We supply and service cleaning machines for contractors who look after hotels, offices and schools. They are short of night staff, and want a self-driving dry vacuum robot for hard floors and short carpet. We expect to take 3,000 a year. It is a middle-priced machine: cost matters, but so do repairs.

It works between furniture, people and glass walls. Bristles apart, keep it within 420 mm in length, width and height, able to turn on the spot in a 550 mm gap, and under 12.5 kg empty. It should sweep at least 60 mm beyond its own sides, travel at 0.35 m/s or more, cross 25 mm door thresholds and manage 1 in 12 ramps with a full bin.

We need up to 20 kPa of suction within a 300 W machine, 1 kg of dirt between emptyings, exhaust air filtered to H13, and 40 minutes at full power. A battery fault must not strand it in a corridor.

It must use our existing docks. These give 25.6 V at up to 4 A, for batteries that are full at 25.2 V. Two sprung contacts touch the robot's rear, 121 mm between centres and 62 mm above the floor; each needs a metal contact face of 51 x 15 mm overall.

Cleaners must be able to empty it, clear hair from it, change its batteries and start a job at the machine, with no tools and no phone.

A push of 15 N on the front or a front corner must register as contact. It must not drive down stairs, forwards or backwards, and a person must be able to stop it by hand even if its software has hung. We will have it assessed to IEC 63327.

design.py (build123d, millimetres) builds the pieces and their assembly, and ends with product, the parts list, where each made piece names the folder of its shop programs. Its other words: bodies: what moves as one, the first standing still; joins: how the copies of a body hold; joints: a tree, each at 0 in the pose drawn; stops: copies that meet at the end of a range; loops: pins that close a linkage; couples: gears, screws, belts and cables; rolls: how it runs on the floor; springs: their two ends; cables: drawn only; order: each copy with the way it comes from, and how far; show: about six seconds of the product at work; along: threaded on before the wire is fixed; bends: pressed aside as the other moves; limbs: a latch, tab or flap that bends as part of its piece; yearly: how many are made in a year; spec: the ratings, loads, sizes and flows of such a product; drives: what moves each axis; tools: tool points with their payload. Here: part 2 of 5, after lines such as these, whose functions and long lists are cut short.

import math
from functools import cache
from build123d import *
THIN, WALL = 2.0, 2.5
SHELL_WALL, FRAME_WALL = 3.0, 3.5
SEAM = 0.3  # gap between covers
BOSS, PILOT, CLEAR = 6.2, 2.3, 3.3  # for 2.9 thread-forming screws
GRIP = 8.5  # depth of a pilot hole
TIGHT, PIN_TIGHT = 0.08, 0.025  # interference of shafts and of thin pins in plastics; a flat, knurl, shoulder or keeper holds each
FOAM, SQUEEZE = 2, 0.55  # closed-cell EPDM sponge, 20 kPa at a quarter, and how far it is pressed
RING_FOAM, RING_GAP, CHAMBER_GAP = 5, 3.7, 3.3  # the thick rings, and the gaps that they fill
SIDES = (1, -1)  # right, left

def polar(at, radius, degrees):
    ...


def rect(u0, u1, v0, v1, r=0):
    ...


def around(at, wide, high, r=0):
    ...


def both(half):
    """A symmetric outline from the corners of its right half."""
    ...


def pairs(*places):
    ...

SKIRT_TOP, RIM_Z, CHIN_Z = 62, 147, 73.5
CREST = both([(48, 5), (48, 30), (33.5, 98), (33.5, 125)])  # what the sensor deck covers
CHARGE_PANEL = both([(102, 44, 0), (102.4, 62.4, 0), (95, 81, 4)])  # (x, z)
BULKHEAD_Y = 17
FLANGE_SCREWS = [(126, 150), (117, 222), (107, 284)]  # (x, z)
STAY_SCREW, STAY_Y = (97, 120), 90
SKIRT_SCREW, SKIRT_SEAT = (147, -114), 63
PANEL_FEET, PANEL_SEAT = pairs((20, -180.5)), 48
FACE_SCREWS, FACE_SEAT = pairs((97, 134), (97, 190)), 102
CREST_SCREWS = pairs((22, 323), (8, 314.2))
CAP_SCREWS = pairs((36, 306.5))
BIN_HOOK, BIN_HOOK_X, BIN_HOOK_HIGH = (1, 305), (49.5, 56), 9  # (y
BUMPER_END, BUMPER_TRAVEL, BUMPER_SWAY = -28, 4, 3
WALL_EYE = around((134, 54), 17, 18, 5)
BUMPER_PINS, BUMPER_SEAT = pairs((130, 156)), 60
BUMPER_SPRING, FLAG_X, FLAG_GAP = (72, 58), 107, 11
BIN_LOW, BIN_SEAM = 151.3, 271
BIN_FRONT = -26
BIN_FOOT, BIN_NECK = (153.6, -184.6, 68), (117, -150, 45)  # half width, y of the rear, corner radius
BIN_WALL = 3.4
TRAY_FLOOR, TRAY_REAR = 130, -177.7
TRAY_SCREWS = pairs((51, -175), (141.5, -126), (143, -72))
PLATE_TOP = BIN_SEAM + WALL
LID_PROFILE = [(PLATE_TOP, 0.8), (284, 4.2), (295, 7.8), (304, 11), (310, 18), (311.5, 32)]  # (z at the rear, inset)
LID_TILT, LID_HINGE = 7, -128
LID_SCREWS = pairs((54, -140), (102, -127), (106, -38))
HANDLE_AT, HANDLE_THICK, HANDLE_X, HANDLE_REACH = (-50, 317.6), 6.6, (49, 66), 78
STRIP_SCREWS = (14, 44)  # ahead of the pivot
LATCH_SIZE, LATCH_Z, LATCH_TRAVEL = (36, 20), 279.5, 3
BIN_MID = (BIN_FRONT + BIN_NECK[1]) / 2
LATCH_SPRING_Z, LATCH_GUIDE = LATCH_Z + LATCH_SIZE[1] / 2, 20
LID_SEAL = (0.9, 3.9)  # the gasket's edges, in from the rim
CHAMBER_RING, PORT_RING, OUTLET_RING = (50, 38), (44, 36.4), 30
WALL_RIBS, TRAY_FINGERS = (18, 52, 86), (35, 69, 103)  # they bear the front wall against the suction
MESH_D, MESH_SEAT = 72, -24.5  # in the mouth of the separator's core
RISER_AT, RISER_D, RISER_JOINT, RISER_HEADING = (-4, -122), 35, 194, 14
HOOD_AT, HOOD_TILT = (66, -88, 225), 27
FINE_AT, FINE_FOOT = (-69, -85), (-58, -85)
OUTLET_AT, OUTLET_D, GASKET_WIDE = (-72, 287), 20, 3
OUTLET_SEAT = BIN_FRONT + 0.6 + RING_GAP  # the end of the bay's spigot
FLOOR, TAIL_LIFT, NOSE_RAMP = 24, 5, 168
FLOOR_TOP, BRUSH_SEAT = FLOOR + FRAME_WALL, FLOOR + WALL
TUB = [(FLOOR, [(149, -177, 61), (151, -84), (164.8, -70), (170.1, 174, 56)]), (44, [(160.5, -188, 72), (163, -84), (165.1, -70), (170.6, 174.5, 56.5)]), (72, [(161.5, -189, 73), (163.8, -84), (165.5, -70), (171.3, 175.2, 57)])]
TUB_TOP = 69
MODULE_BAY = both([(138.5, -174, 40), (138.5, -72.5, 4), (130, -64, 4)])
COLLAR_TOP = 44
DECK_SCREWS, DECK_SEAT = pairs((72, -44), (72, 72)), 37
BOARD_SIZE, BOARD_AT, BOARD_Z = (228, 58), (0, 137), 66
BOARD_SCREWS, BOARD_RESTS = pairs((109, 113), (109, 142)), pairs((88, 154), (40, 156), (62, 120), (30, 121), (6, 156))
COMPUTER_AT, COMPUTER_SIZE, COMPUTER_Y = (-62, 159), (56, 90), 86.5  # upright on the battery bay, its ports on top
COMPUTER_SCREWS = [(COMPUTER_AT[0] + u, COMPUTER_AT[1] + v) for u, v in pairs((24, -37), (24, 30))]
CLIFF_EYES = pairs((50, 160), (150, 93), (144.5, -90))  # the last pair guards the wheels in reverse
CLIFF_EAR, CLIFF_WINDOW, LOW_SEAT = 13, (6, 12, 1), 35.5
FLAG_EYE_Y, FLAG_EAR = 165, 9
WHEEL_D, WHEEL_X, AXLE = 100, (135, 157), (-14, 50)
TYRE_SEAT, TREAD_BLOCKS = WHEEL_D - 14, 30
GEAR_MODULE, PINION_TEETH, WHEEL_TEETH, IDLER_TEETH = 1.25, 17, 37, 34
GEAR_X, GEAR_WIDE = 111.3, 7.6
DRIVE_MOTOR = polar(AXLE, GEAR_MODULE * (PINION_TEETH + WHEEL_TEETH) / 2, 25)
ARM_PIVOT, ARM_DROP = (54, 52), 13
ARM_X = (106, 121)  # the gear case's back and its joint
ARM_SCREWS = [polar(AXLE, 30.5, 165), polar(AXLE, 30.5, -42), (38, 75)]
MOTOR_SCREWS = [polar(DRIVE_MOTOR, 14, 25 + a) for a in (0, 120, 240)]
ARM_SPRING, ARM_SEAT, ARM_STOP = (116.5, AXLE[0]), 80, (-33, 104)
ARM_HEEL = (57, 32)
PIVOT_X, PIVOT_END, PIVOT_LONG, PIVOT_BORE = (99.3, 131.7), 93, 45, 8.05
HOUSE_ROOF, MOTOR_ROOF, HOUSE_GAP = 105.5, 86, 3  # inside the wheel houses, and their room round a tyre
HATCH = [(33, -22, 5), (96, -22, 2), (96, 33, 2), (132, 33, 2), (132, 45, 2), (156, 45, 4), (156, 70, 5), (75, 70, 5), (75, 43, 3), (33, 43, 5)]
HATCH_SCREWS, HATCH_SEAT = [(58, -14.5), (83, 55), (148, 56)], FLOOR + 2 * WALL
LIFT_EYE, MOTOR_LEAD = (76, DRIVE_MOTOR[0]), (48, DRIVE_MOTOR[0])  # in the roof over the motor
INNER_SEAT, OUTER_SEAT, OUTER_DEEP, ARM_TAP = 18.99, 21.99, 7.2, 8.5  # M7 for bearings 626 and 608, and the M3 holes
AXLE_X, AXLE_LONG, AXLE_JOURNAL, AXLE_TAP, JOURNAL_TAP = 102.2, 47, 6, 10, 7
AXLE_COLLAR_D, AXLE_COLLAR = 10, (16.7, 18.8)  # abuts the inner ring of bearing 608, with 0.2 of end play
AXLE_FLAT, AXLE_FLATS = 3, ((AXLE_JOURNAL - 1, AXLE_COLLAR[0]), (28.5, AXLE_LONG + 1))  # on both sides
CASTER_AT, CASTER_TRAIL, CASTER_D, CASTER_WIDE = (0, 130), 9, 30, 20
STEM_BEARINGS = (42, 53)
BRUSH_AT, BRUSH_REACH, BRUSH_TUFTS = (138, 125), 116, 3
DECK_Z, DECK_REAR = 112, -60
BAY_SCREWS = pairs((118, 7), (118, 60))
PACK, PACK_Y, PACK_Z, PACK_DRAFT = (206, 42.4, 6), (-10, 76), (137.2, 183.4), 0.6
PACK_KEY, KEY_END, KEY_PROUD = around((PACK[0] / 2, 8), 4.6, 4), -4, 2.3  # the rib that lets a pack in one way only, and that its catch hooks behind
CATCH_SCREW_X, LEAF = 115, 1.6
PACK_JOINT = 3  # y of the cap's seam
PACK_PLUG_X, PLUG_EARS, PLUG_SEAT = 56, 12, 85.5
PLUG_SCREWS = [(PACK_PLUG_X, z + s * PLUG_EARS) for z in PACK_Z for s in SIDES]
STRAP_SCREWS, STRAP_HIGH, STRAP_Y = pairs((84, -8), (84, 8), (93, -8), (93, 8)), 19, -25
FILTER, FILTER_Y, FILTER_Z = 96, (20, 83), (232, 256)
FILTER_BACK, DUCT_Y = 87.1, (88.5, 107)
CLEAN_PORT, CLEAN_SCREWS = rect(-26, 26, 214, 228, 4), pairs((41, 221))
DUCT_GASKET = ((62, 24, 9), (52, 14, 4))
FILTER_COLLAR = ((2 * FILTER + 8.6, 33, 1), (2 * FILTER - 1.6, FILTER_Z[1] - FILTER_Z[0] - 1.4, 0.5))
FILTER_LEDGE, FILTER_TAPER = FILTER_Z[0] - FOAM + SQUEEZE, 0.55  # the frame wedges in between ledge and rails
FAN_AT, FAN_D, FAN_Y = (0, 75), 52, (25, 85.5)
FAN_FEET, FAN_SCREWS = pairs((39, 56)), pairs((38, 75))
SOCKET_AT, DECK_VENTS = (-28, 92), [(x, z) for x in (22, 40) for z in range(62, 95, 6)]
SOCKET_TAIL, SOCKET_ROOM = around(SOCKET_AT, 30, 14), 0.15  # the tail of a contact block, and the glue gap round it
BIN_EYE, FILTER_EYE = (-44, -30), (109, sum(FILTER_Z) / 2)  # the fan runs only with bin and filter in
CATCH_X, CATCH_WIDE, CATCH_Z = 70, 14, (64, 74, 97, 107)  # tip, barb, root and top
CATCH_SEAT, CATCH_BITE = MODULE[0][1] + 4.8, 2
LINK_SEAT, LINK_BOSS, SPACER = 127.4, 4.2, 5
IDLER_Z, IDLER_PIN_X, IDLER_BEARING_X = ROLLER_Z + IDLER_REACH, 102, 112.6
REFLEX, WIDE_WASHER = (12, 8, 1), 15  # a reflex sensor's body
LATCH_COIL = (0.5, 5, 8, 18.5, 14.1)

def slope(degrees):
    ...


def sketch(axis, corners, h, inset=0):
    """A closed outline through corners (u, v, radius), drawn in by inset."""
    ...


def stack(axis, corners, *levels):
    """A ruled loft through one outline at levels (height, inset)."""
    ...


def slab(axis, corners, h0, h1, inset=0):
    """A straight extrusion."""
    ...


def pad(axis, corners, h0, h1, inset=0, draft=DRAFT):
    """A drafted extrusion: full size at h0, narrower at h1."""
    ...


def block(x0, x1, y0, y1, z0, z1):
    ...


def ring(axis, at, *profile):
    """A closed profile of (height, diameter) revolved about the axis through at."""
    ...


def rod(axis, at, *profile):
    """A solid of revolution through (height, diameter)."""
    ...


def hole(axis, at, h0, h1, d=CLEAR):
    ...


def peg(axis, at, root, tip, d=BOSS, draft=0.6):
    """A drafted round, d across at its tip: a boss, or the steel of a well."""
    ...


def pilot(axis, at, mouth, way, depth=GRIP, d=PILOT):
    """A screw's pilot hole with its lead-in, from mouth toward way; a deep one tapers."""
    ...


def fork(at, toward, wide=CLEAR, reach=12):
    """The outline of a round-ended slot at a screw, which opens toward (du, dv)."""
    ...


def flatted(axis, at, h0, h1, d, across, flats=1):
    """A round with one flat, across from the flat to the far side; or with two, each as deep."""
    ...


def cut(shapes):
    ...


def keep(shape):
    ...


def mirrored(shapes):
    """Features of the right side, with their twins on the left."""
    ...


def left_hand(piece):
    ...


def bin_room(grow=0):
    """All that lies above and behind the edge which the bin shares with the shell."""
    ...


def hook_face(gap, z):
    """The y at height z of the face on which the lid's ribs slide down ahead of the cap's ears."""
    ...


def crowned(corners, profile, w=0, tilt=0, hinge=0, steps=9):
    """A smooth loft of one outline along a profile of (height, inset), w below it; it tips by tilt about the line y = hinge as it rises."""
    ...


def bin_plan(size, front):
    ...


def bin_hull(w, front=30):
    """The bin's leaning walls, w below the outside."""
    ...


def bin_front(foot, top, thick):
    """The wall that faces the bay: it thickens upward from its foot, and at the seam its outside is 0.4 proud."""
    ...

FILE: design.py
@cache
def make_bin_tray():
    tub, floor = both([(146.5, -179.5, 62), (146.5, -48, 8), (139, BIN_FRONT + 1.2, 4)]), TRAY_FLOOR + FRAME_WALL
    above = bin_room(SEAM).translate((0, 0, BIN_LOW - RIM_Z - SEAM))
    with BuildPart() as tray:
        add(pad("z", bin_plan(BIN_FOOT, BIN_FRONT + 1.4), 146, 175, draft=3) & bin_hull(-0.8) & bin_room(SEAM))
        add(stack("z", tub, (TRAY_FLOOR, 2), (175, -0.5)))
        cut([above, stack("z", tub, (floor, 5), (176, 2.6)).cut(*(peg("z", at, floor - 1, BIN_LOW + 1, 10.6) for at in TRAY_SCREWS))])
        cut([peg("z", at, TRAY_FLOOR - 1, RIM_Z + 1.5, 6.8) for at in TRAY_SCREWS] + [hole("z", at, 140, 155) for at in TRAY_SCREWS])
        add([pad("z", around((x, -104), 1.6, 130), floor - 1, floor + 4) for x in (32, 66, 100, -102)])
        add(mirrored([pad("z", rect(x - 1, x + 1, BIN_FRONT - 13, BIN_FRONT - back), top, floor - 1, draft=-0.55) for x in TRAY_FINGERS for back, top in ((3.1, 170), (1.6, 163))]))
        add([rod("z", RISER_AT, (floor - 1, 41.4), (RISER_JOINT, 39.4)), peg("z", FINE_FOOT, floor - 1, 146, 55.4)])
        cut([rod("z", RISER_AT, (TRAY_FLOOR - 1, RISER_D - 1), (RISER_JOINT - 1.5, RISER_D + 0.55), (RISER_JOINT + 0.1, RISER_D + 2.6)), rod("z", FINE_FOOT, (floor, 50.5), (147, 51.1))])
    return tray.part


def handle_frame():
    """The top of the lid: the origin on the handle's pivot."""
    return Location((0, *HANDLE_AT), (LID_TILT, 0, 0))


def lid_body(w):
    seat = -HANDLE_THICK / 2 - 0.3
    recess = stack("z", rect(-HANDLE_X[1] - 0.5, HANDLE_X[1] + 0.5, -120, 120), (seat - w, -w), (seat + 15, -w - 3))
    well = stack("z", rect(-44, 44, -48, 9, 12), (seat - 15 - w, 13 - 0.4 * w), (seat + 1, -1 - 1.1 * w))
    return crowned(bin_plan(BIN_NECK, 70), LID_PROFILE, w, LID_TILT, LID_HINGE).cut(handle_frame() * recess, handle_frame() * well)


def latch_turns():
    return [Location((0, BIN_MID, 0), (0, 0, a)) for a in (0, 180)]


@cache
def make_bin_lid():
    notch, out, seat = CREST[0][0] + 0.5, BIN_NECK[1] - BIN_MID, -HANDLE_THICK / 2 - 0.3
    guides = [turn * pad("z", rect(x - 0.9, x + 0.9, out + 9, out + 24), PLATE_TOP + 2.25, 325, draft=-0.6) for turn in latch_turns() for x in (LATCH_GUIDE, -LATCH_GUIDE)]
    screws = [(s * sum(HANDLE_X) / 2, y) for s in SIDES for y in STRIP_SCREWS]
    end, low = out + 9 + LATCH_COIL[4], BIN_HOOK[1] + 1
    cups = [turn * (pad("z", rect(-4.6, 4.6, end - 2, end + 2), LATCH_SPRING_Z - 3.5, 325, draft=-0.6) - slab("y", fork((0, LATCH_SPRING_Z), (0, -1), 5.4, 6), end - 3, end)) for turn in latch_turns()]
    hooks = mirrored([slab("x", [(hook_face(1, low), low), (hook_face(2.4, low), low), (hook_face(2.6, low), 325), (hook_face(0.2, 325), 325), (hook_face(0.2, low + 2), low + 2)], 40, 70) & pad("z", rect(*BIN_HOOK_X, -20, 20), low, 325, draft=-0.6)])
    with BuildPart() as lid:
        add(lid_body(0))
        cut(lid_body(WALL).cut(bin_front(BIN_SEAM, 340, WALL), *guides, *cups, *hooks, *(peg("z", at, 325, PLATE_TOP, 5.6) for at in LID_SCREWS)))
        keep(bin_room(SEAM))
        cut([pad("z", rect(-notch, notch, BIN_FRONT + 1.6, 40), 340, 300, draft=-0.6), *(pilot("z", at, PLATE_TOP, 1, 11) for at in LID_SCREWS)])
        cut([turn * slab("y", around((0, LATCH_Z + LATCH_SIZE[1] / 2), *LATCH_SIZE, 1), -70, -47, -0.4) for turn in latch_turns()])
        cut([hole("y", OUTLET_AT, BIN_FRONT - 6, BIN_FRONT + 2, OUTLET_D), *(hole("z", tuple((handle_frame() * Pos(*at, -4.5)).position)[:2], 305, 330, 3) for at in screws)])
        cut([handle_frame() * peg("z", at, seat - WALL - 1, seat - THIN, 4.8, 15) for at in screws])
    return lid.part


@cache
def make_bin_handle():
    (inner, outer), half = HANDLE_X, HANDLE_THICK / 2
    shape = [*both([(outer, -HANDLE_REACH, 24), (outer, half, 0), (inner, half, 0), (inner, -48, 9)])]
    with BuildPart() as handle:
        add(stack("z", shape, (-half, 0), (half - 1.6, 0.2), (half, 1.6)))
        hollow = both([(outer, -HANDLE_REACH, 24), (outer, -3.5, 0), (inner, -3.5, 0), (inner, -48, 9)])
        cut(pad("z", hollow, -half - 1, half - WALL, WALL).cut(*(pad("z", around((0, y), 2 * outer, THIN), half, -half - 2) for y in (-68, -58))))
        keep(slab("x", rect(-100, half, -half - 0.01, half + 0.01, half - 0.1), -70, 70))
        cut([*(pad("z", rect(x - 4.3, x + 4.3, -half - 0.7, 5), 5, -5) for x in (s * (inner + outer) / 2 for s in SIDES)), *mirrored([hole("x", (0, 0), inner + 1, outer + 1, 2.5 - PIN_TIGHT)])])
    return handle.part


@cache
def make_handle_strip():
    wide, half = HANDLE_X[1] - HANDLE_X[0], HANDLE_THICK / 2
    plan = rect(-wide / 2, wide / 2, half + 0.1, 58)
    with BuildPart() as strip:
        add(stack("z", plan, (-half - 0.3, 0), (half - 0.6, 0.1), (half, 0.8)))
        add(slab("x", rect(-half, half + 4, -half, half - 0.2, half - 0.4), -5, 5) & pad("z", around((0, 0), 8, 30), -half - 1, half))
        cut(pad("z", plan, -half - 1, half - 1.6, 1.8).cut(*(peg("z", (0, y), half, -half - 1, 4.8) for y in STRIP_SCREWS)))
        cut([hole("x", (0, 0), -5, 5, 2.7), *(pilot("z", (0, y), -half - 0.3, 1, 5.6, 1.75) for y in STRIP_SCREWS)])
    return strip.part


@cache
def make_latch():
    """As it sits at the rear, about the bin's middle. Its flange slides on the top plate and covers the slot there."""
    (wide, high), out, hook = LATCH_SIZE, BIN_NECK[1] - BIN_MID, BIN_SEAM - WALL - 0.3
    face = [(out + 0.6, LATCH_Z), (out + 7.6, LATCH_Z + high), (-30, LATCH_Z + high), (-30, LATCH_Z)]
    with BuildPart() as latch:
        add(stack("y", around((0, LATCH_Z + high / 2), wide, high, 1), (out + 14, 0.06), (out + 9, 0), (out, 0.1)) & slab("x", face, -30, 30))
        cut(pad("y", around((0, LATCH_Z + high / 2), wide, high, 1), out + 15, out, 1.8, draft=0.6) & slab("x", face, -30, 30).translate((0, 2.1, 0)))
        add([slab("y", rect(-10, 10, PLATE_TOP + 1, LATCH_Z + 1), out + 6, out + 9), slab("y", rect(-6, 6, hook - 6.5, PLATE_TOP + 1), out + 6, out + 9)])
        add(slab("x", [(out + 6.5, hook - 6.5), (out + 3.9, hook - 1), (out + 3.9, hook), (out + 6.5, hook)], -6, 6))
        flange = stack("y", rect(-LATCH_GUIDE - 2, LATCH_GUIDE + 2, PLATE_TOP + 0.05, PLATE_TOP + 2.05), (out + 6, 0.03), (out + 9, 0), (out + 24, 0.15))
        add(flange - pad("y", rect(-6, 6, 270, 280), out + 25, out + 15, draft=3))
        add([peg("y", (0, LATCH_SPRING_Z), out + 5.6, out + 9, 5), peg("y", (0, LATCH_SPRING_Z), out + 8.9, out + 13, 3.6)])
        add(pad("y", rect(-0.8, 0.8, LATCH_Z + 0.9, LATCH_SPRING_Z), out, out + 9) & slab("x", face, -30, 30).translate((0, 1, 0)))
    return latch.part


def seal_plan(inset):
    """The bin's rim about its middle, drawn in by inset."""
    half, rear, r = BIN_NECK
    return both([(half - inset, rear - BIN_MID + inset, r - inset), (half - inset, BIN_FRONT - BIN_MID - inset, 4.5 - inset)])


@cache
def make_lid_gasket():
    with BuildPart() as gasket:
        add(slab("z", seal_plan(LID_SEAL[0]), 0, FOAM))
        cut(slab("z", seal_plan(LID_SEAL[1]), 0, FOAM))
    return gasket.part


def foam_ring(outside, bore, thick):
    with BuildPart() as gasket:
        with BuildSketch():
            Circle(outside / 2)
            Circle(bore / 2, mode=Mode.SUBTRACT)
        extrude(amount=thick)
    return gasket.part


def hood_frame():
    return Location(HOOD_AT, (0, -HOOD_TILT, 0))


def under_plate():
    return block(-200, 200, -200, 0, 100, BIN_SEAM)


def hood_cone(w):
    return rod("z", (0, 0), (-w, 96 - 2 * w + 0.4 * w), (80, 62 - 2 * w))


def neck_outlet():
    """Where the separator's neck meets the top plate."""
    return HOOD_AT[0] - (BIN_SEAM - HOOD_AT[2]) * slope(HOOD_TILT), HOOD_AT[1]


def outlet_plan():
    return rect(OUTLET_AT[0] - 28, OUTLET_AT[0] + 32, FINE_AT[1] - 16.2, BIN_FRONT - WALL - 1.1, 12)


def fine_inlet(w):
    """A chute that sends the air down into the fine cone along its wall, or the chute's outside."""
    (x, y), mouth, foot = FINE_AT, -8, 254
    plan = pad("z", rect(x + mouth - (not w), x + 26, y - 40, y - 16.4 + w), PLATE_TOP + 1 if not w else BIN_SEAM, foot - 3, draft=0.6) & peg("z", FINE_AT, PLATE_TOP + 1, foot - 3, 60.4 + 2 * w)
    return plan & slab("y", [(x + mouth - 2, foot - w), (x + mouth + 3, foot - w), (x + 23 + w, BIN_SEAM + 1 - w), (x + 23 + w, 280), (x + mouth - 2, 280)], y - 45, y)


@cache
def make_top_plate():
    plan, (nx, ny) = bin_plan(BIN_NECK, BIN_FRONT), neck_outlet()
    with BuildPart() as plate:
        add(pad("z", plan, BIN_SEAM, PLATE_TOP))
        add(pad("z", plan, BIN_SEAM + 1, BIN_SEAM - 4, BIN_WALL + 0.6) - pad("z", plan, BIN_SEAM - 5, BIN_SEAM + 2, BIN_WALL + 2.8) - block(-17, 17, -160, 0, 260, BIN_SEAM))
        add(pad("z", around(FINE_AT, 84.8, 84.8, 32.4), BIN_SEAM + 1, 255, draft=0.6) - pad("z", around(FINE_AT, 80.6, 80.6, 30.3), 254, BIN_SEAM, draft=0.6))
        add([peg("z", FINE_AT, BIN_SEAM + 1, 238, 25), fine_inlet(1.8)])  # vortex finder and inlet
        add([ring("z", at, (BIN_SEAM, d), (BIN_SEAM - 2, d - 0.6), (BIN_SEAM - 2, d - 3), (BIN_SEAM, d - 3.4)) for at, d in (((nx, ny), 37.8), (FINE_AT, 65.9))])  # spigots for the welds
        add(pad("z", outlet_plan(), PLATE_TOP - 1, PLATE_TOP + 1.5, WALL + 0.2) - pad("z", outlet_plan(), PLATE_TOP + 2, PLATE_TOP, WALL + 1.6))
        cut([rod("z", FINE_AT, (237, 21.6), (PLATE_TOP + 1, 22.6)), hole("z", (nx, ny), 265, 280, 34), fine_inlet(0)])
        cut([hole("z", at, BIN_SEAM - 0.5, 280) for at in LID_SCREWS] + [hole("z", at, 260, BIN_SEAM, 7) for at in LID_SCREWS])
        out = BIN_NECK[1] - BIN_MID
        cut([turn * block(-6.3, 6.3, out + 5.95, out + 9.1 + LATCH_TRAVEL, 265, 280) for turn in latch_turns()])
        groove = slab("z", seal_plan(LID_SEAL[0] - 0.1), BIN_SEAM, BIN_SEAM + FOAM - SQUEEZE) - slab("z", seal_plan(LID_SEAL[1]), BIN_SEAM - 1, PLATE_TOP)
        cut(groove.translate((0, BIN_MID, 0)))
    return plate.part


@cache
def make_separator_hood():
    with BuildPart() as hood:
        add(hood_cone(0))
        cut([hood_cone(WALL), pad("z", rect(-60, -4, -55, -9, 3), 85, 22, draft=1)])
        keep(hood_frame().inverse() * under_plate())
    return hood.part


@cache
def make_separator_core():
    with BuildPart() as core:
        add(rod("z", (0, 0), (-27, 78), (-7, 60), (-3, 45), (70, 42.4)))
        cut(rod("z", (0, 0), (-27.1, MESH_D + 0.7), (-26.6, MESH_D + 0.35), (MESH_SEAT, MESH_D + 0.3), (MESH_SEAT, MESH_D - 2), (-8.8, 57.6), (-5, 43), (-3, 40.2), (71, 37.6)))
        keep(hood_frame().inverse() * under_plate())
    return core.part


def riser_frame():
    return Location((*RISER_AT, 0), (0, 0, RISER_HEADING))


def riser_pipe(d, past=0):
    knee, r, turn = 222, 28, 60
    ends = [polar((r, knee), r, 180 - a) for a in (0, turn / 2, turn)]
    points = [Vector(u, 0, v) for u, v in [(0, RISER_JOINT - 10 - past), *ends, polar(ends[2], 48 + past, 90 - turn)]]
    path = Wire([Edge.make_line(*points[:2]), Edge.make_three_point_arc(*points[1:4]), Edge.make_line(*points[3:])])
    return Solid.sweep(Face(Wire.make_circle(d / 2, Plane(points[0]))), path)


def riser_half(side):
    with BuildPart() as half:
        add(riser_pipe(RISER_D))
        cut(riser_pipe(RISER_D - 2 * THIN, 1))
        keep(block(-50, 100, 0, side * 30, 100, BIN_SEAM))
        cut([riser_frame().inverse() * hood_frame() * hood_cone(0), slab("y", [(49, 272), (43.5, 255.5), (70, 250), (70, 272)], -30, -8)])
        add(max(half.solids(), key=lambda s: s.volume), mode=Mode.REPLACE)
    return half.part


@cache
def make_riser_front():
    return riser_half(1)


@cache
def make_riser_rear():
    return riser_half(-1)


def fine_body(w):
    levels = [(TRAY_FLOOR + FRAME_WALL + CHAMBER_GAP - w, FINE_FOOT, 49.6, 24.5), (162, FINE_FOOT, 50.8, 25.1), (187, FINE_AT, 78, 29), (BIN_SEAM + w, FINE_AT, 80, 30)]
    return Solid.make_loft([sketch("z", around(at, d, d, r), z, w * (1.3 if 170 < z < 200 else 1)) for z, at, d, r in levels], ruled=True)


@cache
def make_fine_chamber():
    with BuildPart() as chamber:
        add(fine_body(0))
        cut(fine_body(WALL))
    return chamber.part


@cache
def make_fine_cone():
    with BuildPart() as cone:
        add(ring("z", FINE_AT, (BIN_SEAM, 72), (BIN_SEAM - 2, 72), (BIN_SEAM - 2, 70), (244, 69), (182, 22), (182, 18), (244.6, 65.2), (BIN_SEAM, 66.2)))
    return cone.part


def manifold_rooms(w):
    """The way from the separator to the fine stage, and the way from there out of the bin."""
    (nx, ny), (fx, fy) = neck_outlet(), FINE_AT
    cross = [(nx + 30, ny + 26, 25), (nx - 28, ny + 26, 14), (nx - 34, fy - 12, 8), (fx - 12, fy - 13.7, 4), (fx - 12, fy - 37.5, 6), (nx + 30, fy - 37.5, 28)]
    dome = rod("z", (nx + 22, ny - 3), (PLATE_TOP - w, 70 - 2 * w), (288, 62 - 2 * w), (298 - 0.8 * w, 46 - 1.2 * w), (301 - w, 26))
    way_over = stack("z", cross, (PLATE_TOP - w, w), (289 - 0.4 * w, w + 0.4), (291.6 - w, w + 2.6)).fuse(dome)
    way_out = stack("z", outlet_plan(), (PLATE_TOP - w, w), (299 - 0.2 * w, w + 0.3), (304 - w, w + 6))
    return [way_over, way_out]


@cache
def make_manifold():
    with BuildPart() as manifold:
        add(manifold_rooms(0))
        cut([*manifold_rooms(WALL), hole("y", OUTLET_AT, BIN_FRONT - 10, BIN_FRONT, OUTLET_D)])
    return manifold.part


@cache
def make_port_gasket():
    return foam_ring(OUTLET_D + 2 * GASKET_WIDE, OUTLET_D, FOAM)


@cache
def make_outlet_gasket():
    return foam_ring(OUTLET_RING, OUTLET_D, RING_FOAM)


@cache
def make_chamber_gasket():
    return foam_ring(*CHAMBER_RING, RING_FOAM)


@cache
def make_riser_gasket():
    return foam_ring(*PORT_RING, RING_FOAM)


# ---------------------------------------------------------------- chassis, deck and battery bay


def tub(w):
    """The chassis' outside."""
    (floor, low), (knee, middle), (rim, high) = TUB
    low = [[a + (b - a) * w / (knee - floor) for a, b in zip(*corner)] for corner in zip(low, middle)]
    walls = Solid.make_loft([sketch("z", both(corners), z, w) for z, corners in ((floor + w, low), (knee + 0.2 * w, middle), (rim + w, high))], ruled=True)
    tail = [(-200, 0), (-66, 0), (-66, floor + w - 0.2), (-200, floor + w + TAIL_LIFT)]
    nose = [(NOSE_RAMP + w / 4, 0), (200, 0), (200, floor + w + 16), (NOSE_RAMP + w / 4, floor + w - 0.2)]  # rides up on a threshold
    return walls.cut(*(slab("x", ramp, -200, 200) for ramp in (tail, nose)))


def tower(at, top, foot=FLOOR + 1):
    """A tall boss on a cone that is cored from below: its outside, and its core."""
    neck = top - GRIP - 3.5
    return rod("z", at, (foot, 9.6 + (neck - foot) * 0.06), (neck + 1, 9.6), (neck + 3, BOSS + 0.3), (top, BOSS)), rod("z", at, (FLOOR - 1, 5.7 + (neck - FLOOR) * 0.06), (neck, 5.6), (neck + 2, 2.4))


def heel_stop():
    """How far forward the arm's heel swings at full drop."""
    y, z = ARM_HEEL[0] - ARM_PIVOT[0], ARM_HEEL[1] - ARM_PIVOT[1]
    return ARM_PIVOT[0] + y * math.cos(math.radians(ARM_DROP)) - z * math.sin(math.radians(ARM_DROP))


def vault(section, plan, level, w):
    """A room that is cored from below, or its wall w outside it: a section (y, z) within a plan that holds at the height level."""
    foot = FLOOR + 1 if w else FLOOR - 4
    return slab("x", section, 0, 200, -w) & stack("z", plan, *((z, (z - level) * slope(0.6) - w) for z in (foot, 120)))


@cache
def wheel_house(w):
    """The right wheel module's rooms, closed to the robot's inside: motor, gear case, pivot, tyre and the hatch's rebate."""
    (ay, az), pz, reach, face = AXLE, ARM_PIVOT[1], WHEEL_D / 2 + HOUSE_GAP, WHEEL_X[1] + 2
    rear, front, inner, corner = ay - reach, ay + reach + 2, WHEEL_X[0] - 2, sum(MODULE_BAY[1][:2]) + 4.5
    gears = [(-51, 0), (68, 0), (66, 68, 8), (36, 90, 10), (4, 92, 3), (-3, HOUSE_ROOF, 3), (-49, HOUSE_ROOF, 8)]
    drum = [(rear - 0.8, 0), (front + 0.8, 0), (front - 0.8, az + reach, reach - 1), (rear + 0.4, az + reach, reach - 1)]
    chamfer = [(inner, corner - inner), (corner - rear + 5, rear - 5)]
    rooms = [
        vault([(-6.5, 0), (39, 0), (37.5, MOTOR_ROOF, 13), (-5, MOTOR_ROOF, 13)], rect(37.5, 100, -20, 50), MOTOR_ROOF, w),
        vault(gears, rect(96, inner + 0.7, -60, front), HOUSE_ROOF, w),
        vault(gears, rect(PIVOT_X[0] - 0.2, PIVOT_X[1] + 0.2, 30, 80), pz, w),
        vault(fork(ARM_PIVOT, (0, -1), 8.05, 40), rect(PIVOT_END - 0.1, PIVOT_END + PIVOT_LONG + 0.1, 30, 80), pz, w),
        vault(drum, [*chamfer, (face, rear - 5), (face, 50), (inner, 50)], az + reach, w),
        stack("z", HATCH, (FLOOR + 1 if w else FLOOR - 4, -0.3 - w), (FLOOR + WALL + w, -0.15 - w)),
    ]
    skirt = stack("z", [(150, -90), (face + 2.2 + w, -90), (face + 5 + w, 60), (150, 60)], (FLOOR + 1 if w else FLOOR - 4, -0.2), (SKIRT_TOP - WALL + w, 0.4))
    rooms.append(slab("x", drum, 0, 200, -w) & skirt)
    return rooms[0].fuse(*rooms[1:], *(peg("z", at, FLOOR + 1, HATCH_SEAT + w, 11.6 + 2 * w) for at in HATCH_SCREWS))


def bumper_slot():
    """A V, its point forward: pushed from the side, the bumper's spacer rides back along a flank and works the switch."""
    (x, y), r, back = BUMPER_PINS[0], 3.05, BUMPER_TRAVEL + 0.5
    wide = r + BUMPER_SWAY
    return [(x, y + r * math.sqrt(2), r), (x - wide, y + r * math.sqrt(2) - wide, r), (x - wide, y - r - back, r - 0.1), (x + wide, y - r - back, r - 0.1), (x + wide, y + r * math.sqrt(2) - wide, r)]


def catch_channel(x, w):
    """The steel under the ledge that one of the module's catches hooks beneath, or the post round it."""
    top, edge = CATCH_Z[1] + 4.4, MODULE_BAY[0][1]
    plan = rect(x - CATCH_WIDE / 2 - 1.2 - w, x + CATCH_WIDE / 2 + 1.2 + w, edge - CATCH_BITE - 0.8 - w, edge + 3 * (not w))
    return pad("z", plan, FLOOR + 5 if w else FLOOR - 4, top + w, -0.3, draft=0.6)

@cache
def make_chassis():
    towers = [(at, BOARD_Z) for at in BOARD_SCREWS] + [(at, SKIRT_SEAT) for at in pairs(SKIRT_SCREW)]
    bosses = [(at, DECK_SEAT) for at in DECK_SCREWS] + [((x, y - CLIFF_EAR), LOW_SEAT) for x, y in CLIFF_EYES] + [(at, LOW_SEAT + 4) for at in FAN_FEET]
    bosses += [(at, PANEL_SEAT) for at in PANEL_FEET] + [(at, LOW_SEAT + 4) for at in pairs((FLAG_X, FLAG_EYE_Y - FLAG_EAR))]
    (sx, sz), (bx, by), root = BUMPER_SPRING, BUMPER_PINS[0], FLOOR + 1
    well = around((bx, by - BUMPER_TRAVEL / 2), WIDE_WASHER + 2 * BUMPER_SWAY + 1, WIDE_WASHER + BUMPER_TRAVEL + 1.4, WIDE_WASHER / 2)
    inside = [peg("z", at, root, z) for at, z in bosses] + [tower(at, z)[0] for at, z in towers] + [peg("z", at, root, BOARD_Z, 3.2) for at in BOARD_RESTS]
    inside += [pad("z", around((0, y), 190, WALL), root, COLLAR_TOP, draft=0.6) for y in (MODULE_BAY[0][1] - WALL / 2, MODULE_BAY[2][1] + WALL / 2)]
    inside += [pad("z", around((0, y), 180, 1.8), root, FLOOR_TOP + 3) for y in (-30, 12, 46, 84)] + [pad("z", around((x, 22), 1.8, 168), root, FLOOR_TOP + 3) for x in (-88, -48, -20, 20, 48, 88)]
    inside += [rod("z", CASTER_AT, (root, 70), (37, 69), (41.5, 60), (41.5, 18.6), (58, 17.6))]
    inside += mirrored([
        pad("z", around((MODULE_BAY[0][0] + WALL / 2, -76), WALL, 8), root, COLLAR_TOP, draft=0.6),
        pad("z", rect(sx - 7, sx + 7, 157.2, 160.3), root, sz + 6, draft=0.6),
        *(pad("z", around((sx + s * 5.9, 162.5), 2.6, 8), root, sz + 2, draft=0.6) for s in SIDES),
        pad("z", well, root, BUMPER_SEAT, -2.2, draft=0.6),
        peg("z", (FLAG_X, FLAG_EYE_Y), root, LOW_SEAT + 4), peg("z", (FLAG_X, FLAG_EYE_Y), LOW_SEAT, LOW_SEAT + 7, 2.9),
    ])
    rim = [(-200, SKIRT_TOP), (AXLE[0] + WHEEL_D / 2 + 8, SKIRT_TOP), (AXLE[0] + WHEEL_D / 2 + 16, TUB_TOP), (200, TUB_TOP), (200, 90), (-200, 90)]
    with BuildPart() as chassis:
        add(tub(0))
        cut(tub(FRAME_WALL).cut(*inside))
        cut([slab("x", rim, -200, 200).cut(*(tower(at, SKIRT_SEAT)[0] for at in pairs(SKIRT_SCREW))), slab("y", CHARGE_PANEL, -200, -181.5, -0.1).cut(*(peg("z", at, root, PANEL_SEAT) for at in PANEL_FEET))])
        add(mirrored([wheel_house(WALL), catch_channel(CATCH_X, WALL), *(peg("z", at, HATCH_SEAT, HATCH_SEAT + 10.5) for at in HATCH_SCREWS)]))
        cut([pad("z", MODULE_BAY, 38, 20, draft=-0.6), *mirrored([wheel_house(0), catch_channel(CATCH_X, 0)])])
        add(mirrored([rod("z", ARM_SPRING, (HOUSE_ROOF + 1, 11), (HOUSE_ROOF - 3, 10.8), (HOUSE_ROOF - 9, 5)), pad("z", around((sum(ARM_X) / 2, ARM_STOP[0] - 1), 15, 3.6), HOUSE_ROOF + 1, ARM_STOP[1])]))
        cut(mirrored([
            rod("z", ARM_SPRING, (HOUSE_ROOF + 3, 6.8), (HOUSE_ROOF - 2.5, 6.4), (HOUSE_ROOF - 6, 2.4)), *(pilot("z", at, HATCH_SEAT, 1) for at in HATCH_SCREWS),
            pad("z", around(LIFT_EYE, *REFLEX), MOTOR_ROOF - 1, MOTOR_ROOF + 4, -0.1, draft=-1), pad("z", around(MOTOR_LEAD, 6, 15, 2.9), MOTOR_ROOF - 1, MOTOR_ROOF + 4, draft=-1),
        ]))
        cut([pilot("z", at, z, -1, GRIP if z < 38 else 10) for at, z in bosses + towers] + [tower(at, z)[1] for at, z in towers])
        cut(rod("z", CASTER_AT, (FLOOR - 1, 65.2), (36, 64.2), (39, 58), (39, 14), (39.5, 13 - TIGHT), (STEM_BEARINGS[0] + 5, 13 - TIGHT), (STEM_BEARINGS[0] + 5, 11), (STEM_BEARINGS[1], 11), (STEM_BEARINGS[1], 13 - TIGHT), (57.6, 13 - TIGHT), (59, 14)))
        cut([pad("z", around(at, *CLIFF_WINDOW), FLOOR_TOP + 1.5, 20, draft=-1) for at in CLIFF_EYES])
        cut(mirrored([
            rod("z", BRUSH_AT, (20, 7.2), (BRUSH_SEAT, 7.2), (BRUSH_SEAT, 25.4), (FLOOR_TOP + 0.5, 26.4)), *(hole("z", (BRUSH_AT[0], BRUSH_AT[1] + s * 8.5), 20, 28) for s in SIDES),
            pad("z", well, FLOOR - 1, BUMPER_SEAT - SPACER + 0.6, draft=0.6), slab("z", bumper_slot(), 50, 65),
            pad("z", around((bx - 1, 170), 29, 22), TUB_TOP + 1, BUMPER_SEAT), pad("z", around((FLAG_X, 176), FLAG_GAP, 12), TUB_TOP + 1, 52), pad("z", around((169, WALL_EYE[0][0] + 6.5), 14, 9), TUB_TOP + 1, 50),
            slab("y", fork((sx, sz), (0, 1), 13, 14), 168, 180),
        ]))
    return chassis.part


@cache
def make_wheel_hatch_right():
    """Shuts the wheel house from below: its posts keep the arm's pivot up in its slots, and its rib ends the arm's drop."""
    (py, pz), top = ARM_PIVOT, FLOOR + WALL
    posts = ((PIVOT_END + PIVOT_X[0]) / 2, (PIVOT_END + PIVOT_LONG + PIVOT_X[1]) / 2)
    with BuildPart() as hatch:
        add(pad("z", HATCH, FLOOR, top))
        add([peg("z", at, top - 1, HATCH_SEAT, 11.2) for at in HATCH_SCREWS])
        add([pad("z", around((x, py), *size), top - 1, pz - 4, draft=0.6) for x in posts for size in ((2.4, 8), (5.6, 2.2))])
        add([pad("z", rect(*ARM_X, heel_stop() - 0.1, heel_stop() + 2.2), top - 1, ARM_HEEL[1] + 4), *(pad("z", around((x, heel_stop() + 3), 2, 4), top - 1, ARM_HEEL[1] + 3) for x in (ARM_X[0] + 3, ARM_X[1] - 3))])
        cut([rod("z", at, (FLOOR - 1, 6.8), (top, 6.6), (top, CLEAR), (HATCH_SEAT + 1, CLEAR)) for at in HATCH_SCREWS])
    return hatch.part


def make_wheel_hatch_left():
    return left_hand(make_wheel_hatch_right())


@cache
def make_deck():
    plan, under = both([(141, DECK_REAR, 6), (141, 70, 10), (112, 88, 4)]), DECK_Z - FRAME_WALL
    gaps = [block(-36, 36, 80, 95, 90, under), block(-150, 150, -70, AXLE[0] + 30, 90, under)]  # for the fan and the wheel houses
    with BuildPart() as deck:
        add(pad("z", plan, under, DECK_Z))
        add(pad("z", plan, under, under - 6, draft=0.6).cut(pad("z", plan, under - 7, under, 2.6, draft=0.6), *gaps))
        add(pad("z", rect(-96, 96, DECK_REAR + 0.2, DECK_REAR + 3.6), under + 1, COLLAR_TOP + 2, draft=0.6))
        add([pad("z", around((x, 14), 2.2, 144), under + 1, under - 6) for x in (-90, -56, 56, 90)] + [pad("z", around((0, DECK_SCREWS[0][1]), 180, 2.2), under + 1, under - 6)])
        add([peg("z", at, under + 1, DECK_SEAT, 13) for at in DECK_SCREWS] + [peg("z", at, DECK_Z + foot_rise(at[1]) - 0.02, under - 6.5) for at in BAY_SCREWS])
        cut([peg("z", at, DECK_Z + 1, DECK_SEAT + WALL, 8) for at in DECK_SCREWS] + [hole("z", at, 30, 45) for at in DECK_SCREWS] + [pilot("z", at, DECK_Z + 0.3, -1) for at in BAY_SCREWS])
        cut([slab("y", SOCKET_TAIL, DECK_REAR - 1, DECK_REAR + 5, -SOCKET_ROOM), *(slab("y", around(at, 12, 2.4, 1), DECK_REAR - 1, DECK_REAR + 5) for at in DECK_VENTS)])
        cut(pad("z", around(BIN_EYE, *REFLEX), under - 1, DECK_Z + 1, -0.1, draft=-1))
    return deck.part


def foot_rise(y):
    """How far the draft lifts the underside of the bay's feet off the deck."""
    return max(BULKHEAD_Y - y, y - BULKHEAD_Y - WALL) * slope(0.6)


def pack_section(z, y0, y1, grow=0):
    """The pack's taper, which its bay follows."""
    return stack("y", around((0, z), *PACK), *((y, -grow - (PACK_Y[1] - y) * slope(PACK_DRAFT)) for y in (y0, y1)))


def pack_key(z, y0, y1, grow=0):
    """The key rib on a pack's right side, which tapers as the pack does."""
    return stack("y", [(x, z + v) for x, v, _ in PACK_KEY], *((y, -grow - (PACK_Y[1] - y) * slope(PACK_DRAFT)) for y in (y0, y1)))


def catch_screws():
    return [(CATCH_SCREW_X, z + (PACK_KEY[0][1] + PACK_KEY[2][1]) / 2) for z in PACK_Z]


@cache
def make_battery_bay():
    plan = both([(141, DECK_Z), (141, 156), (126, 222), (118.6, 266), (112.5, 298, 30), (101.5, 320, 20), (84, 325.2, 10), (44, 327)])
    front, back = BULKHEAD_Y + WALL, PACK_Y[1] + 2
    with BuildPart() as bay:
        add(slab("y", plan, BULKHEAD_Y, front))
        add([shape(z, front - 1, back + WALL, grow) for z in PACK_Z for shape, grow in ((pack_section, 3), (pack_key, 2.6))])
        add([peg("y", at, back, FACE_SEAT, 11.6) for at in FACE_SCREWS] + [peg("y", at, front - 1, BULKHEAD_Y + 10) for at in pairs(*FLANGE_SCREWS) + catch_screws()])
        add(mirrored([
            *(pad("y", rect(x, 126, DECK_Z, DECK_Z + SHELL_WALL), y0, y1, draft=0.6) for x, y0, y1 in ((111, BULKHEAD_Y, 2), (96, front, 66))),
            peg("y", STAY_SCREW, back + 1, STAY_Y),
        ]))
        add([peg("y", OUTLET_AT, BULKHEAD_Y + 1, OUTLET_SEAT, OUTLET_D + 5.4), *(peg("y", at, front - 1, BULKHEAD_Y + 10) for at in CAP_SCREWS), *(peg("y", at, back + 1, PLUG_SEAT) for at in PLUG_SCREWS)])
        add([peg("y", at, back + 1, COMPUTER_Y) for at in COMPUTER_SCREWS])
        cut([shape(z, BULKHEAD_Y - 1, back, 0.25) for z in PACK_Z for shape in (pack_section, pack_key)])
        cut([peg("y", at, back - 1, FACE_SEAT - WALL, 7.4) for at in FACE_SCREWS] + [hole("y", at, 95, 110) for at in FACE_SCREWS] + [hole("y", at, 10, 25) for at in CREST_SCREWS])
        cut([pilot("y", at, BULKHEAD_Y, 1) for at in pairs(*FLANGE_SCREWS) + CAP_SCREWS + catch_screws()] + [pilot("y", at, PLUG_SEAT, -1) for at in PLUG_SCREWS] + [pilot("y", at, COMPUTER_Y, -1, 8.6) for at in COMPUTER_SCREWS])
        cut([pilot("y", at, STAY_Y, -1, 10) for at in pairs(STAY_SCREW)])
        cut([slab("z", fork(at, (0, math.copysign(1, at[1] - BULKHEAD_Y)), reach=8), 105, 116) for at in BAY_SCREWS])
        cut([slab("y", rect(-FILTER, FILTER, *FILTER_Z), 10, 25, -0.5), peg("y", OUTLET_AT, front + 1, BIN_FRONT, OUTLET_D), *(slab("y", around((PACK_PLUG_X, z), 32, 12), 70, 90) for z in PACK_Z)])
        cut([slab("y", around(FILTER_EYE, *REFLEX[1::-1]), 10, 25, -0.1), *(slab("y", around((x + 5.4, z), 2.2, 12.2), 10, 25) for x, z in catch_screws())])
    return bay.part


@cache
def make_pack_catch():
    """A leaf on the bulkhead, about its screw's height. It hooks behind the pack's key rib, and a thumb pushes it aside."""
    x, y, foot = PACK_KEY[1][0] + 1.1, BULKHEAD_Y, CATCH_SCREW_X + 6.4
    barb = [(x, KEY_END - 0.2), (x - KEY_PROUD + 0.1, KEY_END - 0.2), (x - KEY_PROUD + 0.1, KEY_END - 1), (x, KEY_END - 6), (x + 2, KEY_END - 14), (x + 2 + LEAF, KEY_END - 13.6), (x + LEAF, KEY_END - 5.6)]
    with BuildPart() as catch:
        add(pad("z", [(x, y), *barb, (x + LEAF, y - THIN, 1), (foot, y - THIN), (foot, y + THIN), (foot - THIN, y + THIN), (foot - THIN, y)], -6, 6, draft=0.5))
        cut(slab("y", fork((CATCH_SCREW_X, 0), (0, 1)), y - 3, y + 1))
    return catch.part


def filter_room(w):
    low = pad("y", rect(-FILTER - 4, FILTER + 4, 211, FILTER_Z[1] + 9, 4), BULKHEAD_Y + WALL - bool(w), FILTER_BACK - w, w - THIN, draft=0.6)
    high = pad("y", rect(-FILTER + 2, FILTER - 2, FILTER_Z[1], 299.5, 8), BULKHEAD_Y + WALL - bool(w), 72 - w, w - THIN, draft=0.6)
    return low.fuse(high)


def filter_rise(y):
    """How far the filter's seat has closed in at y, above and below."""
    return (y - BULKHEAD_Y - WALL - FOAM) * slope(FILTER_TAPER)


@cache
def make_filter_box():
    mouth, back, top = BULKHEAD_Y + WALL + FOAM, FILTER_BACK - 1, FILTER_Z[1] + 0.1
    seat = slab("x", [(y, FILTER_LEDGE + filter_rise(y) - thick) for y, thick in ((mouth - 0.3, 0), (back, 0), (back, 2.8), (mouth - 0.3, 1.5))], -FILTER - 5, FILTER + 5) - pad("y", rect(5 - FILTER, FILTER - 5, 220, 240), mouth - 1, FILTER_Y[1] - 5, -0.6, draft=0.6)
    rail = pad("y", rect(FILTER - 4, FILTER + 5.6, 250, 264), back, mouth + 0.2, draft=0.6) & slab("x", [(y, top - filter_rise(y) + thick) for y, thick in ((mouth, 1), (mouth + 4, 0), (back, 0), (back, 3), (mouth, 1.7))], 80, 110)
    stops = [pad("y", around((x, FILTER_Z[0] + 12), 1.8, 20), back, FILTER_Y[1] - 0.05) for x in (70, -70)]
    with BuildPart() as box:
        add(filter_room(0))
        cut(filter_room(THIN).cut(*mirrored([rail]), seat, *stops, *(peg("y", at, FILTER_BACK, FILTER_BACK - 9) for at in CLEAN_SCREWS)))
        add([peg("y", at, back, DUCT_Y[0]) for at in CLEAN_SCREWS])
        cut([slab("y", CLEAN_PORT, 82, 95), *(pilot("y", at, DUCT_Y[0], -1) for at in CLEAN_SCREWS)])
    return box.part


def filter_seal_plan():
    """Under the filter's sides and back, from the collar at y = 0."""
    deep = FILTER_Y[1] - BULKHEAD_Y - WALL - FOAM
    return [*both([(FILTER + 2, 0, 0.5), (FILTER + 2, deep + 1.5, 1)]), *both([(FILTER - 4.6, 0, 0.5), (FILTER - 4.6, deep - 4.8, 1)])[::-1]]


@cache
def make_filter_gasket():
    with BuildPart() as gasket:
        add(slab("z", filter_seal_plan(), 0, FOAM))
    return gasket.part


def foam_frame(outside, inside):
    with BuildPart() as gasket:
        with BuildSketch():
            RectangleRounded(*outside)
            RectangleRounded(*inside, mode=Mode.SUBTRACT)
        extrude(amount=FOAM)
    return gasket.part


@cache
def make_filter_collar():
    """Wipes the frame all round where it passes the bulkhead, and holds it there."""
    return foam_frame(*FILTER_COLLAR)


@cache
def make_filter_frame():
    plan, (low, high) = rect(-FILTER, FILTER, *FILTER_Y, 2), FILTER_Z
    with BuildPart() as frame:
        add(pad("z", [(-FILTER, BULKHEAD_Y - 9, 2), (FILTER, BULKHEAD_Y - 9, 2), *plan[2:]], low, high, draft=0.6))
        cut([pad("z", plan, high + 1, low + THIN, THIN, draft=0.6), slab("z", plan, low - 1, high, 5), pad("z", rect(-FILTER, FILTER, BULKHEAD_Y - 9, FILTER_Y[0] + THIN - 0.6, 2), low - 1, high - THIN, THIN, draft=0.6)])
        cut([slab("x", [(10, z + s * filter_rise(10)), (90, z + s * filter_rise(90)), (90, z - s), (10, z - s)], -100, 100) for z, s in ((low, 1), (high, -1))])
        add(slab("z", both([(56, BULKHEAD_Y - 8), (36, -4, 6)]), low, low + WALL))
    return frame.part


@cache
def make_duct_plate():
    plan = both([(20, 43, 12), (45, 62, 6), (45, 88, 6), (32, 108, 10), (32, 206, 4), (47, 214, 4), (47, 234, 4)])
    with BuildPart() as plate:
        add(slab("y", plan, DUCT_Y[0], DUCT_Y[0] + WALL))
        add(pad("y", duct_plan(), DUCT_Y[0] + 1, DUCT_Y[0] + 4.5, THIN + 0.15) - pad("y", duct_plan(), DUCT_Y[0] + 5, DUCT_Y[0], THIN + 1.3))
        cut([slab("y", CLEAN_PORT, 80, DUCT_Y[0] + WALL + 0.1), hole("y", FAN_AT, 80, 100, 34), *(hole("y", at, 80, 100) for at in CLEAN_SCREWS + FAN_SCREWS)])
    return plate.part


def duct_plan():
    return both([(30.5, 52, 24), (30.5, 232.5, 7)])


@cache
def make_duct_cover():
    with BuildPart() as cover:
        add(pad("y", duct_plan(), DUCT_Y[0] + WALL, DUCT_Y[1]))
        cut(pad("y", duct_plan(), DUCT_Y[0] + WALL - 1, DUCT_Y[1] - THIN, THIN))
    return cover.part


@cache
def make_duct_gasket():
    return foam_frame(*DUCT_GASKET)


@cache
def make_fan_case():
    rear, mouth, bore, seat = FAN_Y[0] - 3, DUCT_Y[0], FAN_D + 6.2, LOW_SEAT + 4
    with BuildPart() as case:
        add(peg("y", FAN_AT, mouth, rear - WALL, bore + 4.4))
        add([slab("y", rect(-43, 43, FAN_AT[1] - 5, FAN_AT[1] + 5, 4), mouth - WALL, mouth), *(peg("y", at, mouth - 1, mouth - 10) for at in FAN_SCREWS)])
        add(mirrored([pad("y", [(18, 56), (31, seat), (46, seat), (46, seat + 2.9), (32.4, seat + 2.9), (20.2, 58)], mouth - 1, FAN_FEET[0][1] - 5, -0.35, draft=0.6)]))
        cut([peg("y", FAN_AT, mouth + 1, rear, bore), hole("y", FAN_AT, rear - 5, rear + 1, 42), *(pilot("y", at, mouth, -1) for at in FAN_SCREWS), *(slab("z", fork(at, (0, -1)), 35, 45) for at in FAN_FEET)])
    return case.part


@cache
def make_fan_mount():
    with BuildPart() as mount:
        add(ring("z", (0, 0), (0, 38), (0, 45), (-0.5, 46.5), (-0.5, 48.5), (0, 50), (0, FAN_D + 5), (1, FAN_D + 7), (14, FAN_D + 7.4), (14, FAN_D - 1.1), (3.2, FAN_D - 1.3), (3.2, 38)))
    return mount.part


@cache
def make_pack_case():
    with BuildPart() as case:
        add([pack_section(0, PACK_JOINT, PACK_Y[1]), pack_key(0, PACK_JOINT, PACK_Y[1])])
        cut([pack_section(0, PACK_JOINT - 1, PACK_Y[1] - THIN, -THIN), slab("y", around((PACK_PLUG_X, 0), 28.2, 9.2), 70, 80)])
    return case.part


@cache
def make_pack_cap():
    rear, grow = PACK_Y[0], -(PACK_Y[1] - PACK_JOINT) * slope(PACK_DRAFT)
    with BuildPart() as cap:
        add(stack("y", around((0, 0), *PACK), (PACK_JOINT, grow), (rear + 3, grow + 0.2), (rear, grow + 3)))
        add([pad("y", around((0, 0), *PACK), PACK_JOINT - 2, PACK_JOINT + 2, grow + THIN + 0.1), pad("y", PACK_KEY, PACK_JOINT, KEY_END, grow)])
        cut(stack("y", around((0, 0), *PACK), (PACK_JOINT + 3, grow + 3.2), (rear + THIN, grow + 3.5)).cut(*(peg("y", at, rear, rear + 10) for at in STRAP_SCREWS)))
        cut([pilot("y", at, rear, 1, 8.6) for at in STRAP_SCREWS])
    return cap.part


@cache
def make_pack_strap():
    rear = PACK_Y[0]
    outside, inside = [(80, rear - WALL), (78.4, rear - WALL), (66.5, STRAP_Y, 6)], [(80, rear), (76, rear, 2), (65, STRAP_Y + FRAME_WALL, 3)]
    with BuildPart() as strap:
        add(slab("z", [*both(outside), *both(inside)[::-1]], -STRAP_HIGH, STRAP_HIGH))
        keep(pad("y", around((0, 0), 200, STRAP_HIGH), rear, STRAP_Y - 1))
        add([slab("y", around((x, 0), 20, 28, 4), rear - WALL, rear) for x in (88, -88)])
        cut([hole("y", at, rear - 5, rear + 1) for at in STRAP_SCREWS])
    return strap.part


# ---------------------------------------------------------------- gears, drive wheels, caster, side brushes


def teeth(count, z0, z1):
    """Involute teeth with 20 degree flanks, one of them on the x axis."""
    pitch = GEAR_MODULE * count / 2
    base, tip, root = pitch * math.cos(math.radians(20)), pitch + 0.95 * GEAR_MODULE, pitch - 1.25 * GEAR_MODULE

    def half(r):
        a = math.acos(base / max(r, base))
        return math.degrees((math.pi / 2 - 0.08) / count + slope(20) - math.radians(20) - math.tan(a) + a)

    edges, start = [], max(base, root + 0.3)
    for k in range(count):
        at = lambda r, s, k=k: Vector(*polar((0, 0), r, 360 * k / count + s * half(r)), z0)
        flank = (start, (start + tip) / 2, tip)
        edges += [Edge.make_line(at(root, -1), at(start, -1)), Edge.make_three_point_arc(*(at(r, -1) for r in flank)), Edge.make_line(at(tip, -1), at(tip, 1))]
        edges += [Edge.make_three_point_arc(*(at(r, 1) for r in flank[::-1])), Edge.make_line(at(start, 1), at(root, 1)), Edge.make_line(at(root, 1), at(root, -1, k + 1))]
    return Solid.extrude(Face(Wire(edges)), (0, 0, z1 - z0))


@cache
def make_pinion():
    with BuildPart() as pinion:
        add(teeth(PINION_TEETH, 0, GEAR_WIDE))
        cut(pinion_bore(-1, GEAR_WIDE + 1))
    return pinion.part


def pinion_bore(z0, z1):
    """On a shaft of 6 with a flat, with room for retaining compound."""
    return flatted("z", (0, 0), z0, z1, 6.04, 5.54)


@cache
def make_wheel_gear():
    with BuildPart() as wheel:
        add(teeth(WHEEL_TEETH, 0, GEAR_WIDE))
        cut(wheel_gear_bore(-1, GEAR_WIDE + 1))
    return wheel.part


def wheel_gear_bore(z0, z1):
    """On the axle's two flats, with room for retaining compound."""
    return flatted("z", (0, 0), z0, z1, 8.04, 4.09 + AXLE_FLAT, 2)


@cache
def make_idler():
    hub, rim, low = 17.6, GEAR_MODULE * (IDLER_TEETH - 2.5) - 4.6, IDLER_BEARING_X - GEAR_X
    with BuildPart() as idler:
        add(teeth(IDLER_TEETH, 0, GEAR_WIDE))
        cut([ring("z", (0, 0), (a, hub + 0.2), (a, rim - 0.2), (b, rim), (b, hub)) for a, b in ((GEAR_WIDE / 2 + 1.2, GEAR_WIDE + 1), (GEAR_WIDE / 2 - 1.2, -1))])
        cut(rod("z", (0, 0), (-0.1, 13.8), (0.4, 13 - TIGHT), (low + 5, 13 - TIGHT), (low + 5, 11), (GEAR_WIDE + 1, 11)))  # bearing 686
    return idler.part


def arm_plan():
    """The gear case's outline round the wheel gear, the motor and the pivot."""
    corners = [(-27.6, -27.6, 27.5), (24, -27.6, 27.5), (52, -5, 10), (76, -6, 7.5), (76, 12, 7.5), (46, 35.5, 16), (16, 35.5, 10), (10, 27.6, 2), (-27.6, 27.6, 27.5)]
    return [(AXLE[0] + y, AXLE[1] + z, r) for y, z, r in corners]


def spring_seat():
    return rect(ARM_SPRING[1] - 9, ARM_SPRING[1] + 12, 76, ARM_SEAT)


def arm_casting():
    """The gear case as it leaves the die."""
    back, joint = ARM_X
    post = [(ARM_STOP[0] - 4, 64), (ARM_STOP[0] + 9.4, 75), (ARM_STOP[0] + 5, ARM_STOP[1]), (ARM_STOP[0] - 4, ARM_STOP[1])]
    with BuildPart() as arm:
        add(pad("x", arm_plan(), joint, back))
        add([pad("x", corners, joint, back) for corners in (spring_seat(), post, rect(ARM_HEEL[0] - 4, ARM_HEEL[0], ARM_HEEL[1], 47))])
        add(pad("x", [(ARM_SPRING[1] + y, ARM_SEAT + z) for y, z in both([(3.6, -1), (3.6, 3), (1.5, 7)])], joint, 2 * ARM_SPRING[0] - joint))  # the spring's end coil grips this tang
        add([rod("x", AXLE, (back + 1, 24.6), (back - 6, 24.2)), rod("x", ARM_PIVOT, (back + 1, 13.4), (PIVOT_X[0], 13))])
        add(pad("x", fork(ARM_SCREWS[0], polar((0, 0), 1, -15), 6.1, 6), joint, back))
        bosses = [pad("x", fork(at, toward, d, d), back, joint + 2, draft=2) for at, toward, d in ((ARM_PIVOT, (0.6, -0.8), 13.8), (ARM_SCREWS[1], (0.6, -0.8), 6.8), (ARM_SCREWS[2], (0.6, 0.8), 6.8))]
        cut(pad("x", arm_plan(), joint + 1, back + WALL, THIN, draft=2).cut(*bosses))
        cut(pad("x", [(ARM_STOP[0] - 4, 67.6), (ARM_STOP[0] + 9.2, 76), *post[2:]], joint + 1, back + WALL, 2.2, draft=2))
        cut([rod("x", AXLE, (back - 7, 13.3), (AXLE_X, 13), (AXLE_X, 18.1), (back + 2, 18.7), (back + 2, INNER_SEAT), (back + 3, 20)), peg("x", DRIVE_MOTOR, back + 3, back, 18.1, 4), peg("x", ARM_PIVOT, joint + 1, 98, 6.6, 1.3)])
        cut([peg("x", at, back + 3, back, CLEAR, 4) for at in MOTOR_SCREWS] + [peg("x", at, joint + 1, joint - 6, 1.8, 2.5) for at in ARM_SCREWS])
    return arm.part


@cache
def make_wheel_arm_right():
    back, joint = ARM_X
    with BuildPart() as arm:
        add(arm_casting())
        cut([hole("x", AXLE, AXLE_X, back + 2, INNER_SEAT), hole("x", ARM_PIVOT, 90, 125, PIVOT_BORE)])
        cut([rod("x", at, (joint + 1, 3), (joint - ARM_TAP, 3), (joint - ARM_TAP, 2.5), (joint - ARM_TAP - 1.5, 2.5), (joint - ARM_TAP - 2.25, 0.01)) for at in ARM_SCREWS])
    return arm.part


def make_wheel_arm_left():
    return left_hand(make_wheel_arm_right())


def cover_casting():
    joint = ARM_X[1]
    with BuildPart() as cover:
        add([pad("x", arm_plan(), joint, joint + WALL, draft=3), pad("x", spring_seat(), joint, joint + WALL), *(peg("x", at, joint, joint + WALL, 7.4, 3) for at in ARM_SCREWS)])
        add([rod("x", AXLE, (joint + 1, 27.6), (joint + 9.5, 27)), rod("x", ARM_PIVOT, (joint + 1, 13.6), (PIVOT_X[1], 13))])
        cut(rod("x", AXLE, (joint - 0.5, 23), (joint + 0.4, OUTER_SEAT), (joint + 0.4, 21.7), (joint + OUTER_DEEP, 21.1), (joint + OUTER_DEEP, 17.4), (joint + 10, 17)))
        cut([peg("x", ARM_PIVOT, joint - 1, 133, 6.8, 2), *(peg("x", at, joint - 1, joint + WALL, CLEAR, 4) for at in ARM_SCREWS)])
    return cover.part


@cache
def make_arm_cover_right():
    joint = ARM_X[1]
    with BuildPart() as cover:
        add(cover_casting())
        cut([hole("x", AXLE, joint, joint + OUTER_DEEP, OUTER_SEAT), hole("x", ARM_PIVOT, 115, 140, PIVOT_BORE)])
    return cover.part


def make_arm_cover_left():
    return left_hand(make_arm_cover_right())


@cache
def make_wheel_axle():
    with BuildPart() as axle:
        add(rod("z", (0, 0), (0, 5.4), (0.3, 6), (AXLE_JOURNAL, 6), (AXLE_JOURNAL, 7.4), (AXLE_JOURNAL + 0.3, 8), (AXLE_LONG - 0.5, 8), (AXLE_LONG, 7)))
        add(rod("z", (0, 0), *((z, AXLE_COLLAR_D) for z in AXLE_COLLAR)))
        cut([block(-5, 5, s * AXLE_FLAT, s * 5, z0, z1) for z0, z1 in AXLE_FLATS for s in SIDES])
        cut(rod("z", (0, 0), (AXLE_LONG, 4.6), (AXLE_LONG - 0.3, 4), (AXLE_LONG - AXLE_TAP, 4), (AXLE_LONG - AXLE_TAP, 3.3), (AXLE_LONG - AXLE_TAP - 2, 3.3), (AXLE_LONG - AXLE_TAP - 3, 0.01)))
        cut(rod("z", (0, 0), (0, 3.6), (0.3, 3), (JOURNAL_TAP, 3), (JOURNAL_TAP, 2.5), (JOURNAL_TAP + 1.5, 2.5), (JOURNAL_TAP + 2.25, 0.01)))
    return axle.part


@cache
def make_wheel_hub():
    wide, seat = WHEEL_X[1] - WHEEL_X[0], TYRE_SEAT
    with BuildPart() as hub:
        add(ring("z", (0, 0), (0, seat + 4), (1.5, seat + 4), (1.5, seat + 0.3), (wide - 1.5, seat - 0.3), (wide - 1.5, 24), (wide - 5, 19), (wide - 5, 4.3), (-4, 4.3), (-4, 13), (wide - 7.5, 14), (wide - 7.5, 20.5), (wide - 4, 25.5), (wide - 4, seat - 5.2), (0, seat - 4.6)))
        add([pad("z", rect(6, seat / 2 - 1.5, -1.1, 1.1), wide - 3.5, 2).rotate(Axis.Z, 30 + 60 * k) - rod("z", (0, 0), (wide - 6, 20), (wide, 28)) for k in range(6)])
        cut(flatted("z", (0, 0), -5, AXLE_X + AXLE_LONG - WHEEL_X[0], 8, 4 + AXLE_FLAT, 2))
        cut(peg("z", (0, 0), -5, 8.5, 8.02) & pad("z", around((0, 0), 12, 2 * AXLE_FLAT), 8.5, -5, -0.01, draft=-0.6))
    return hub.part
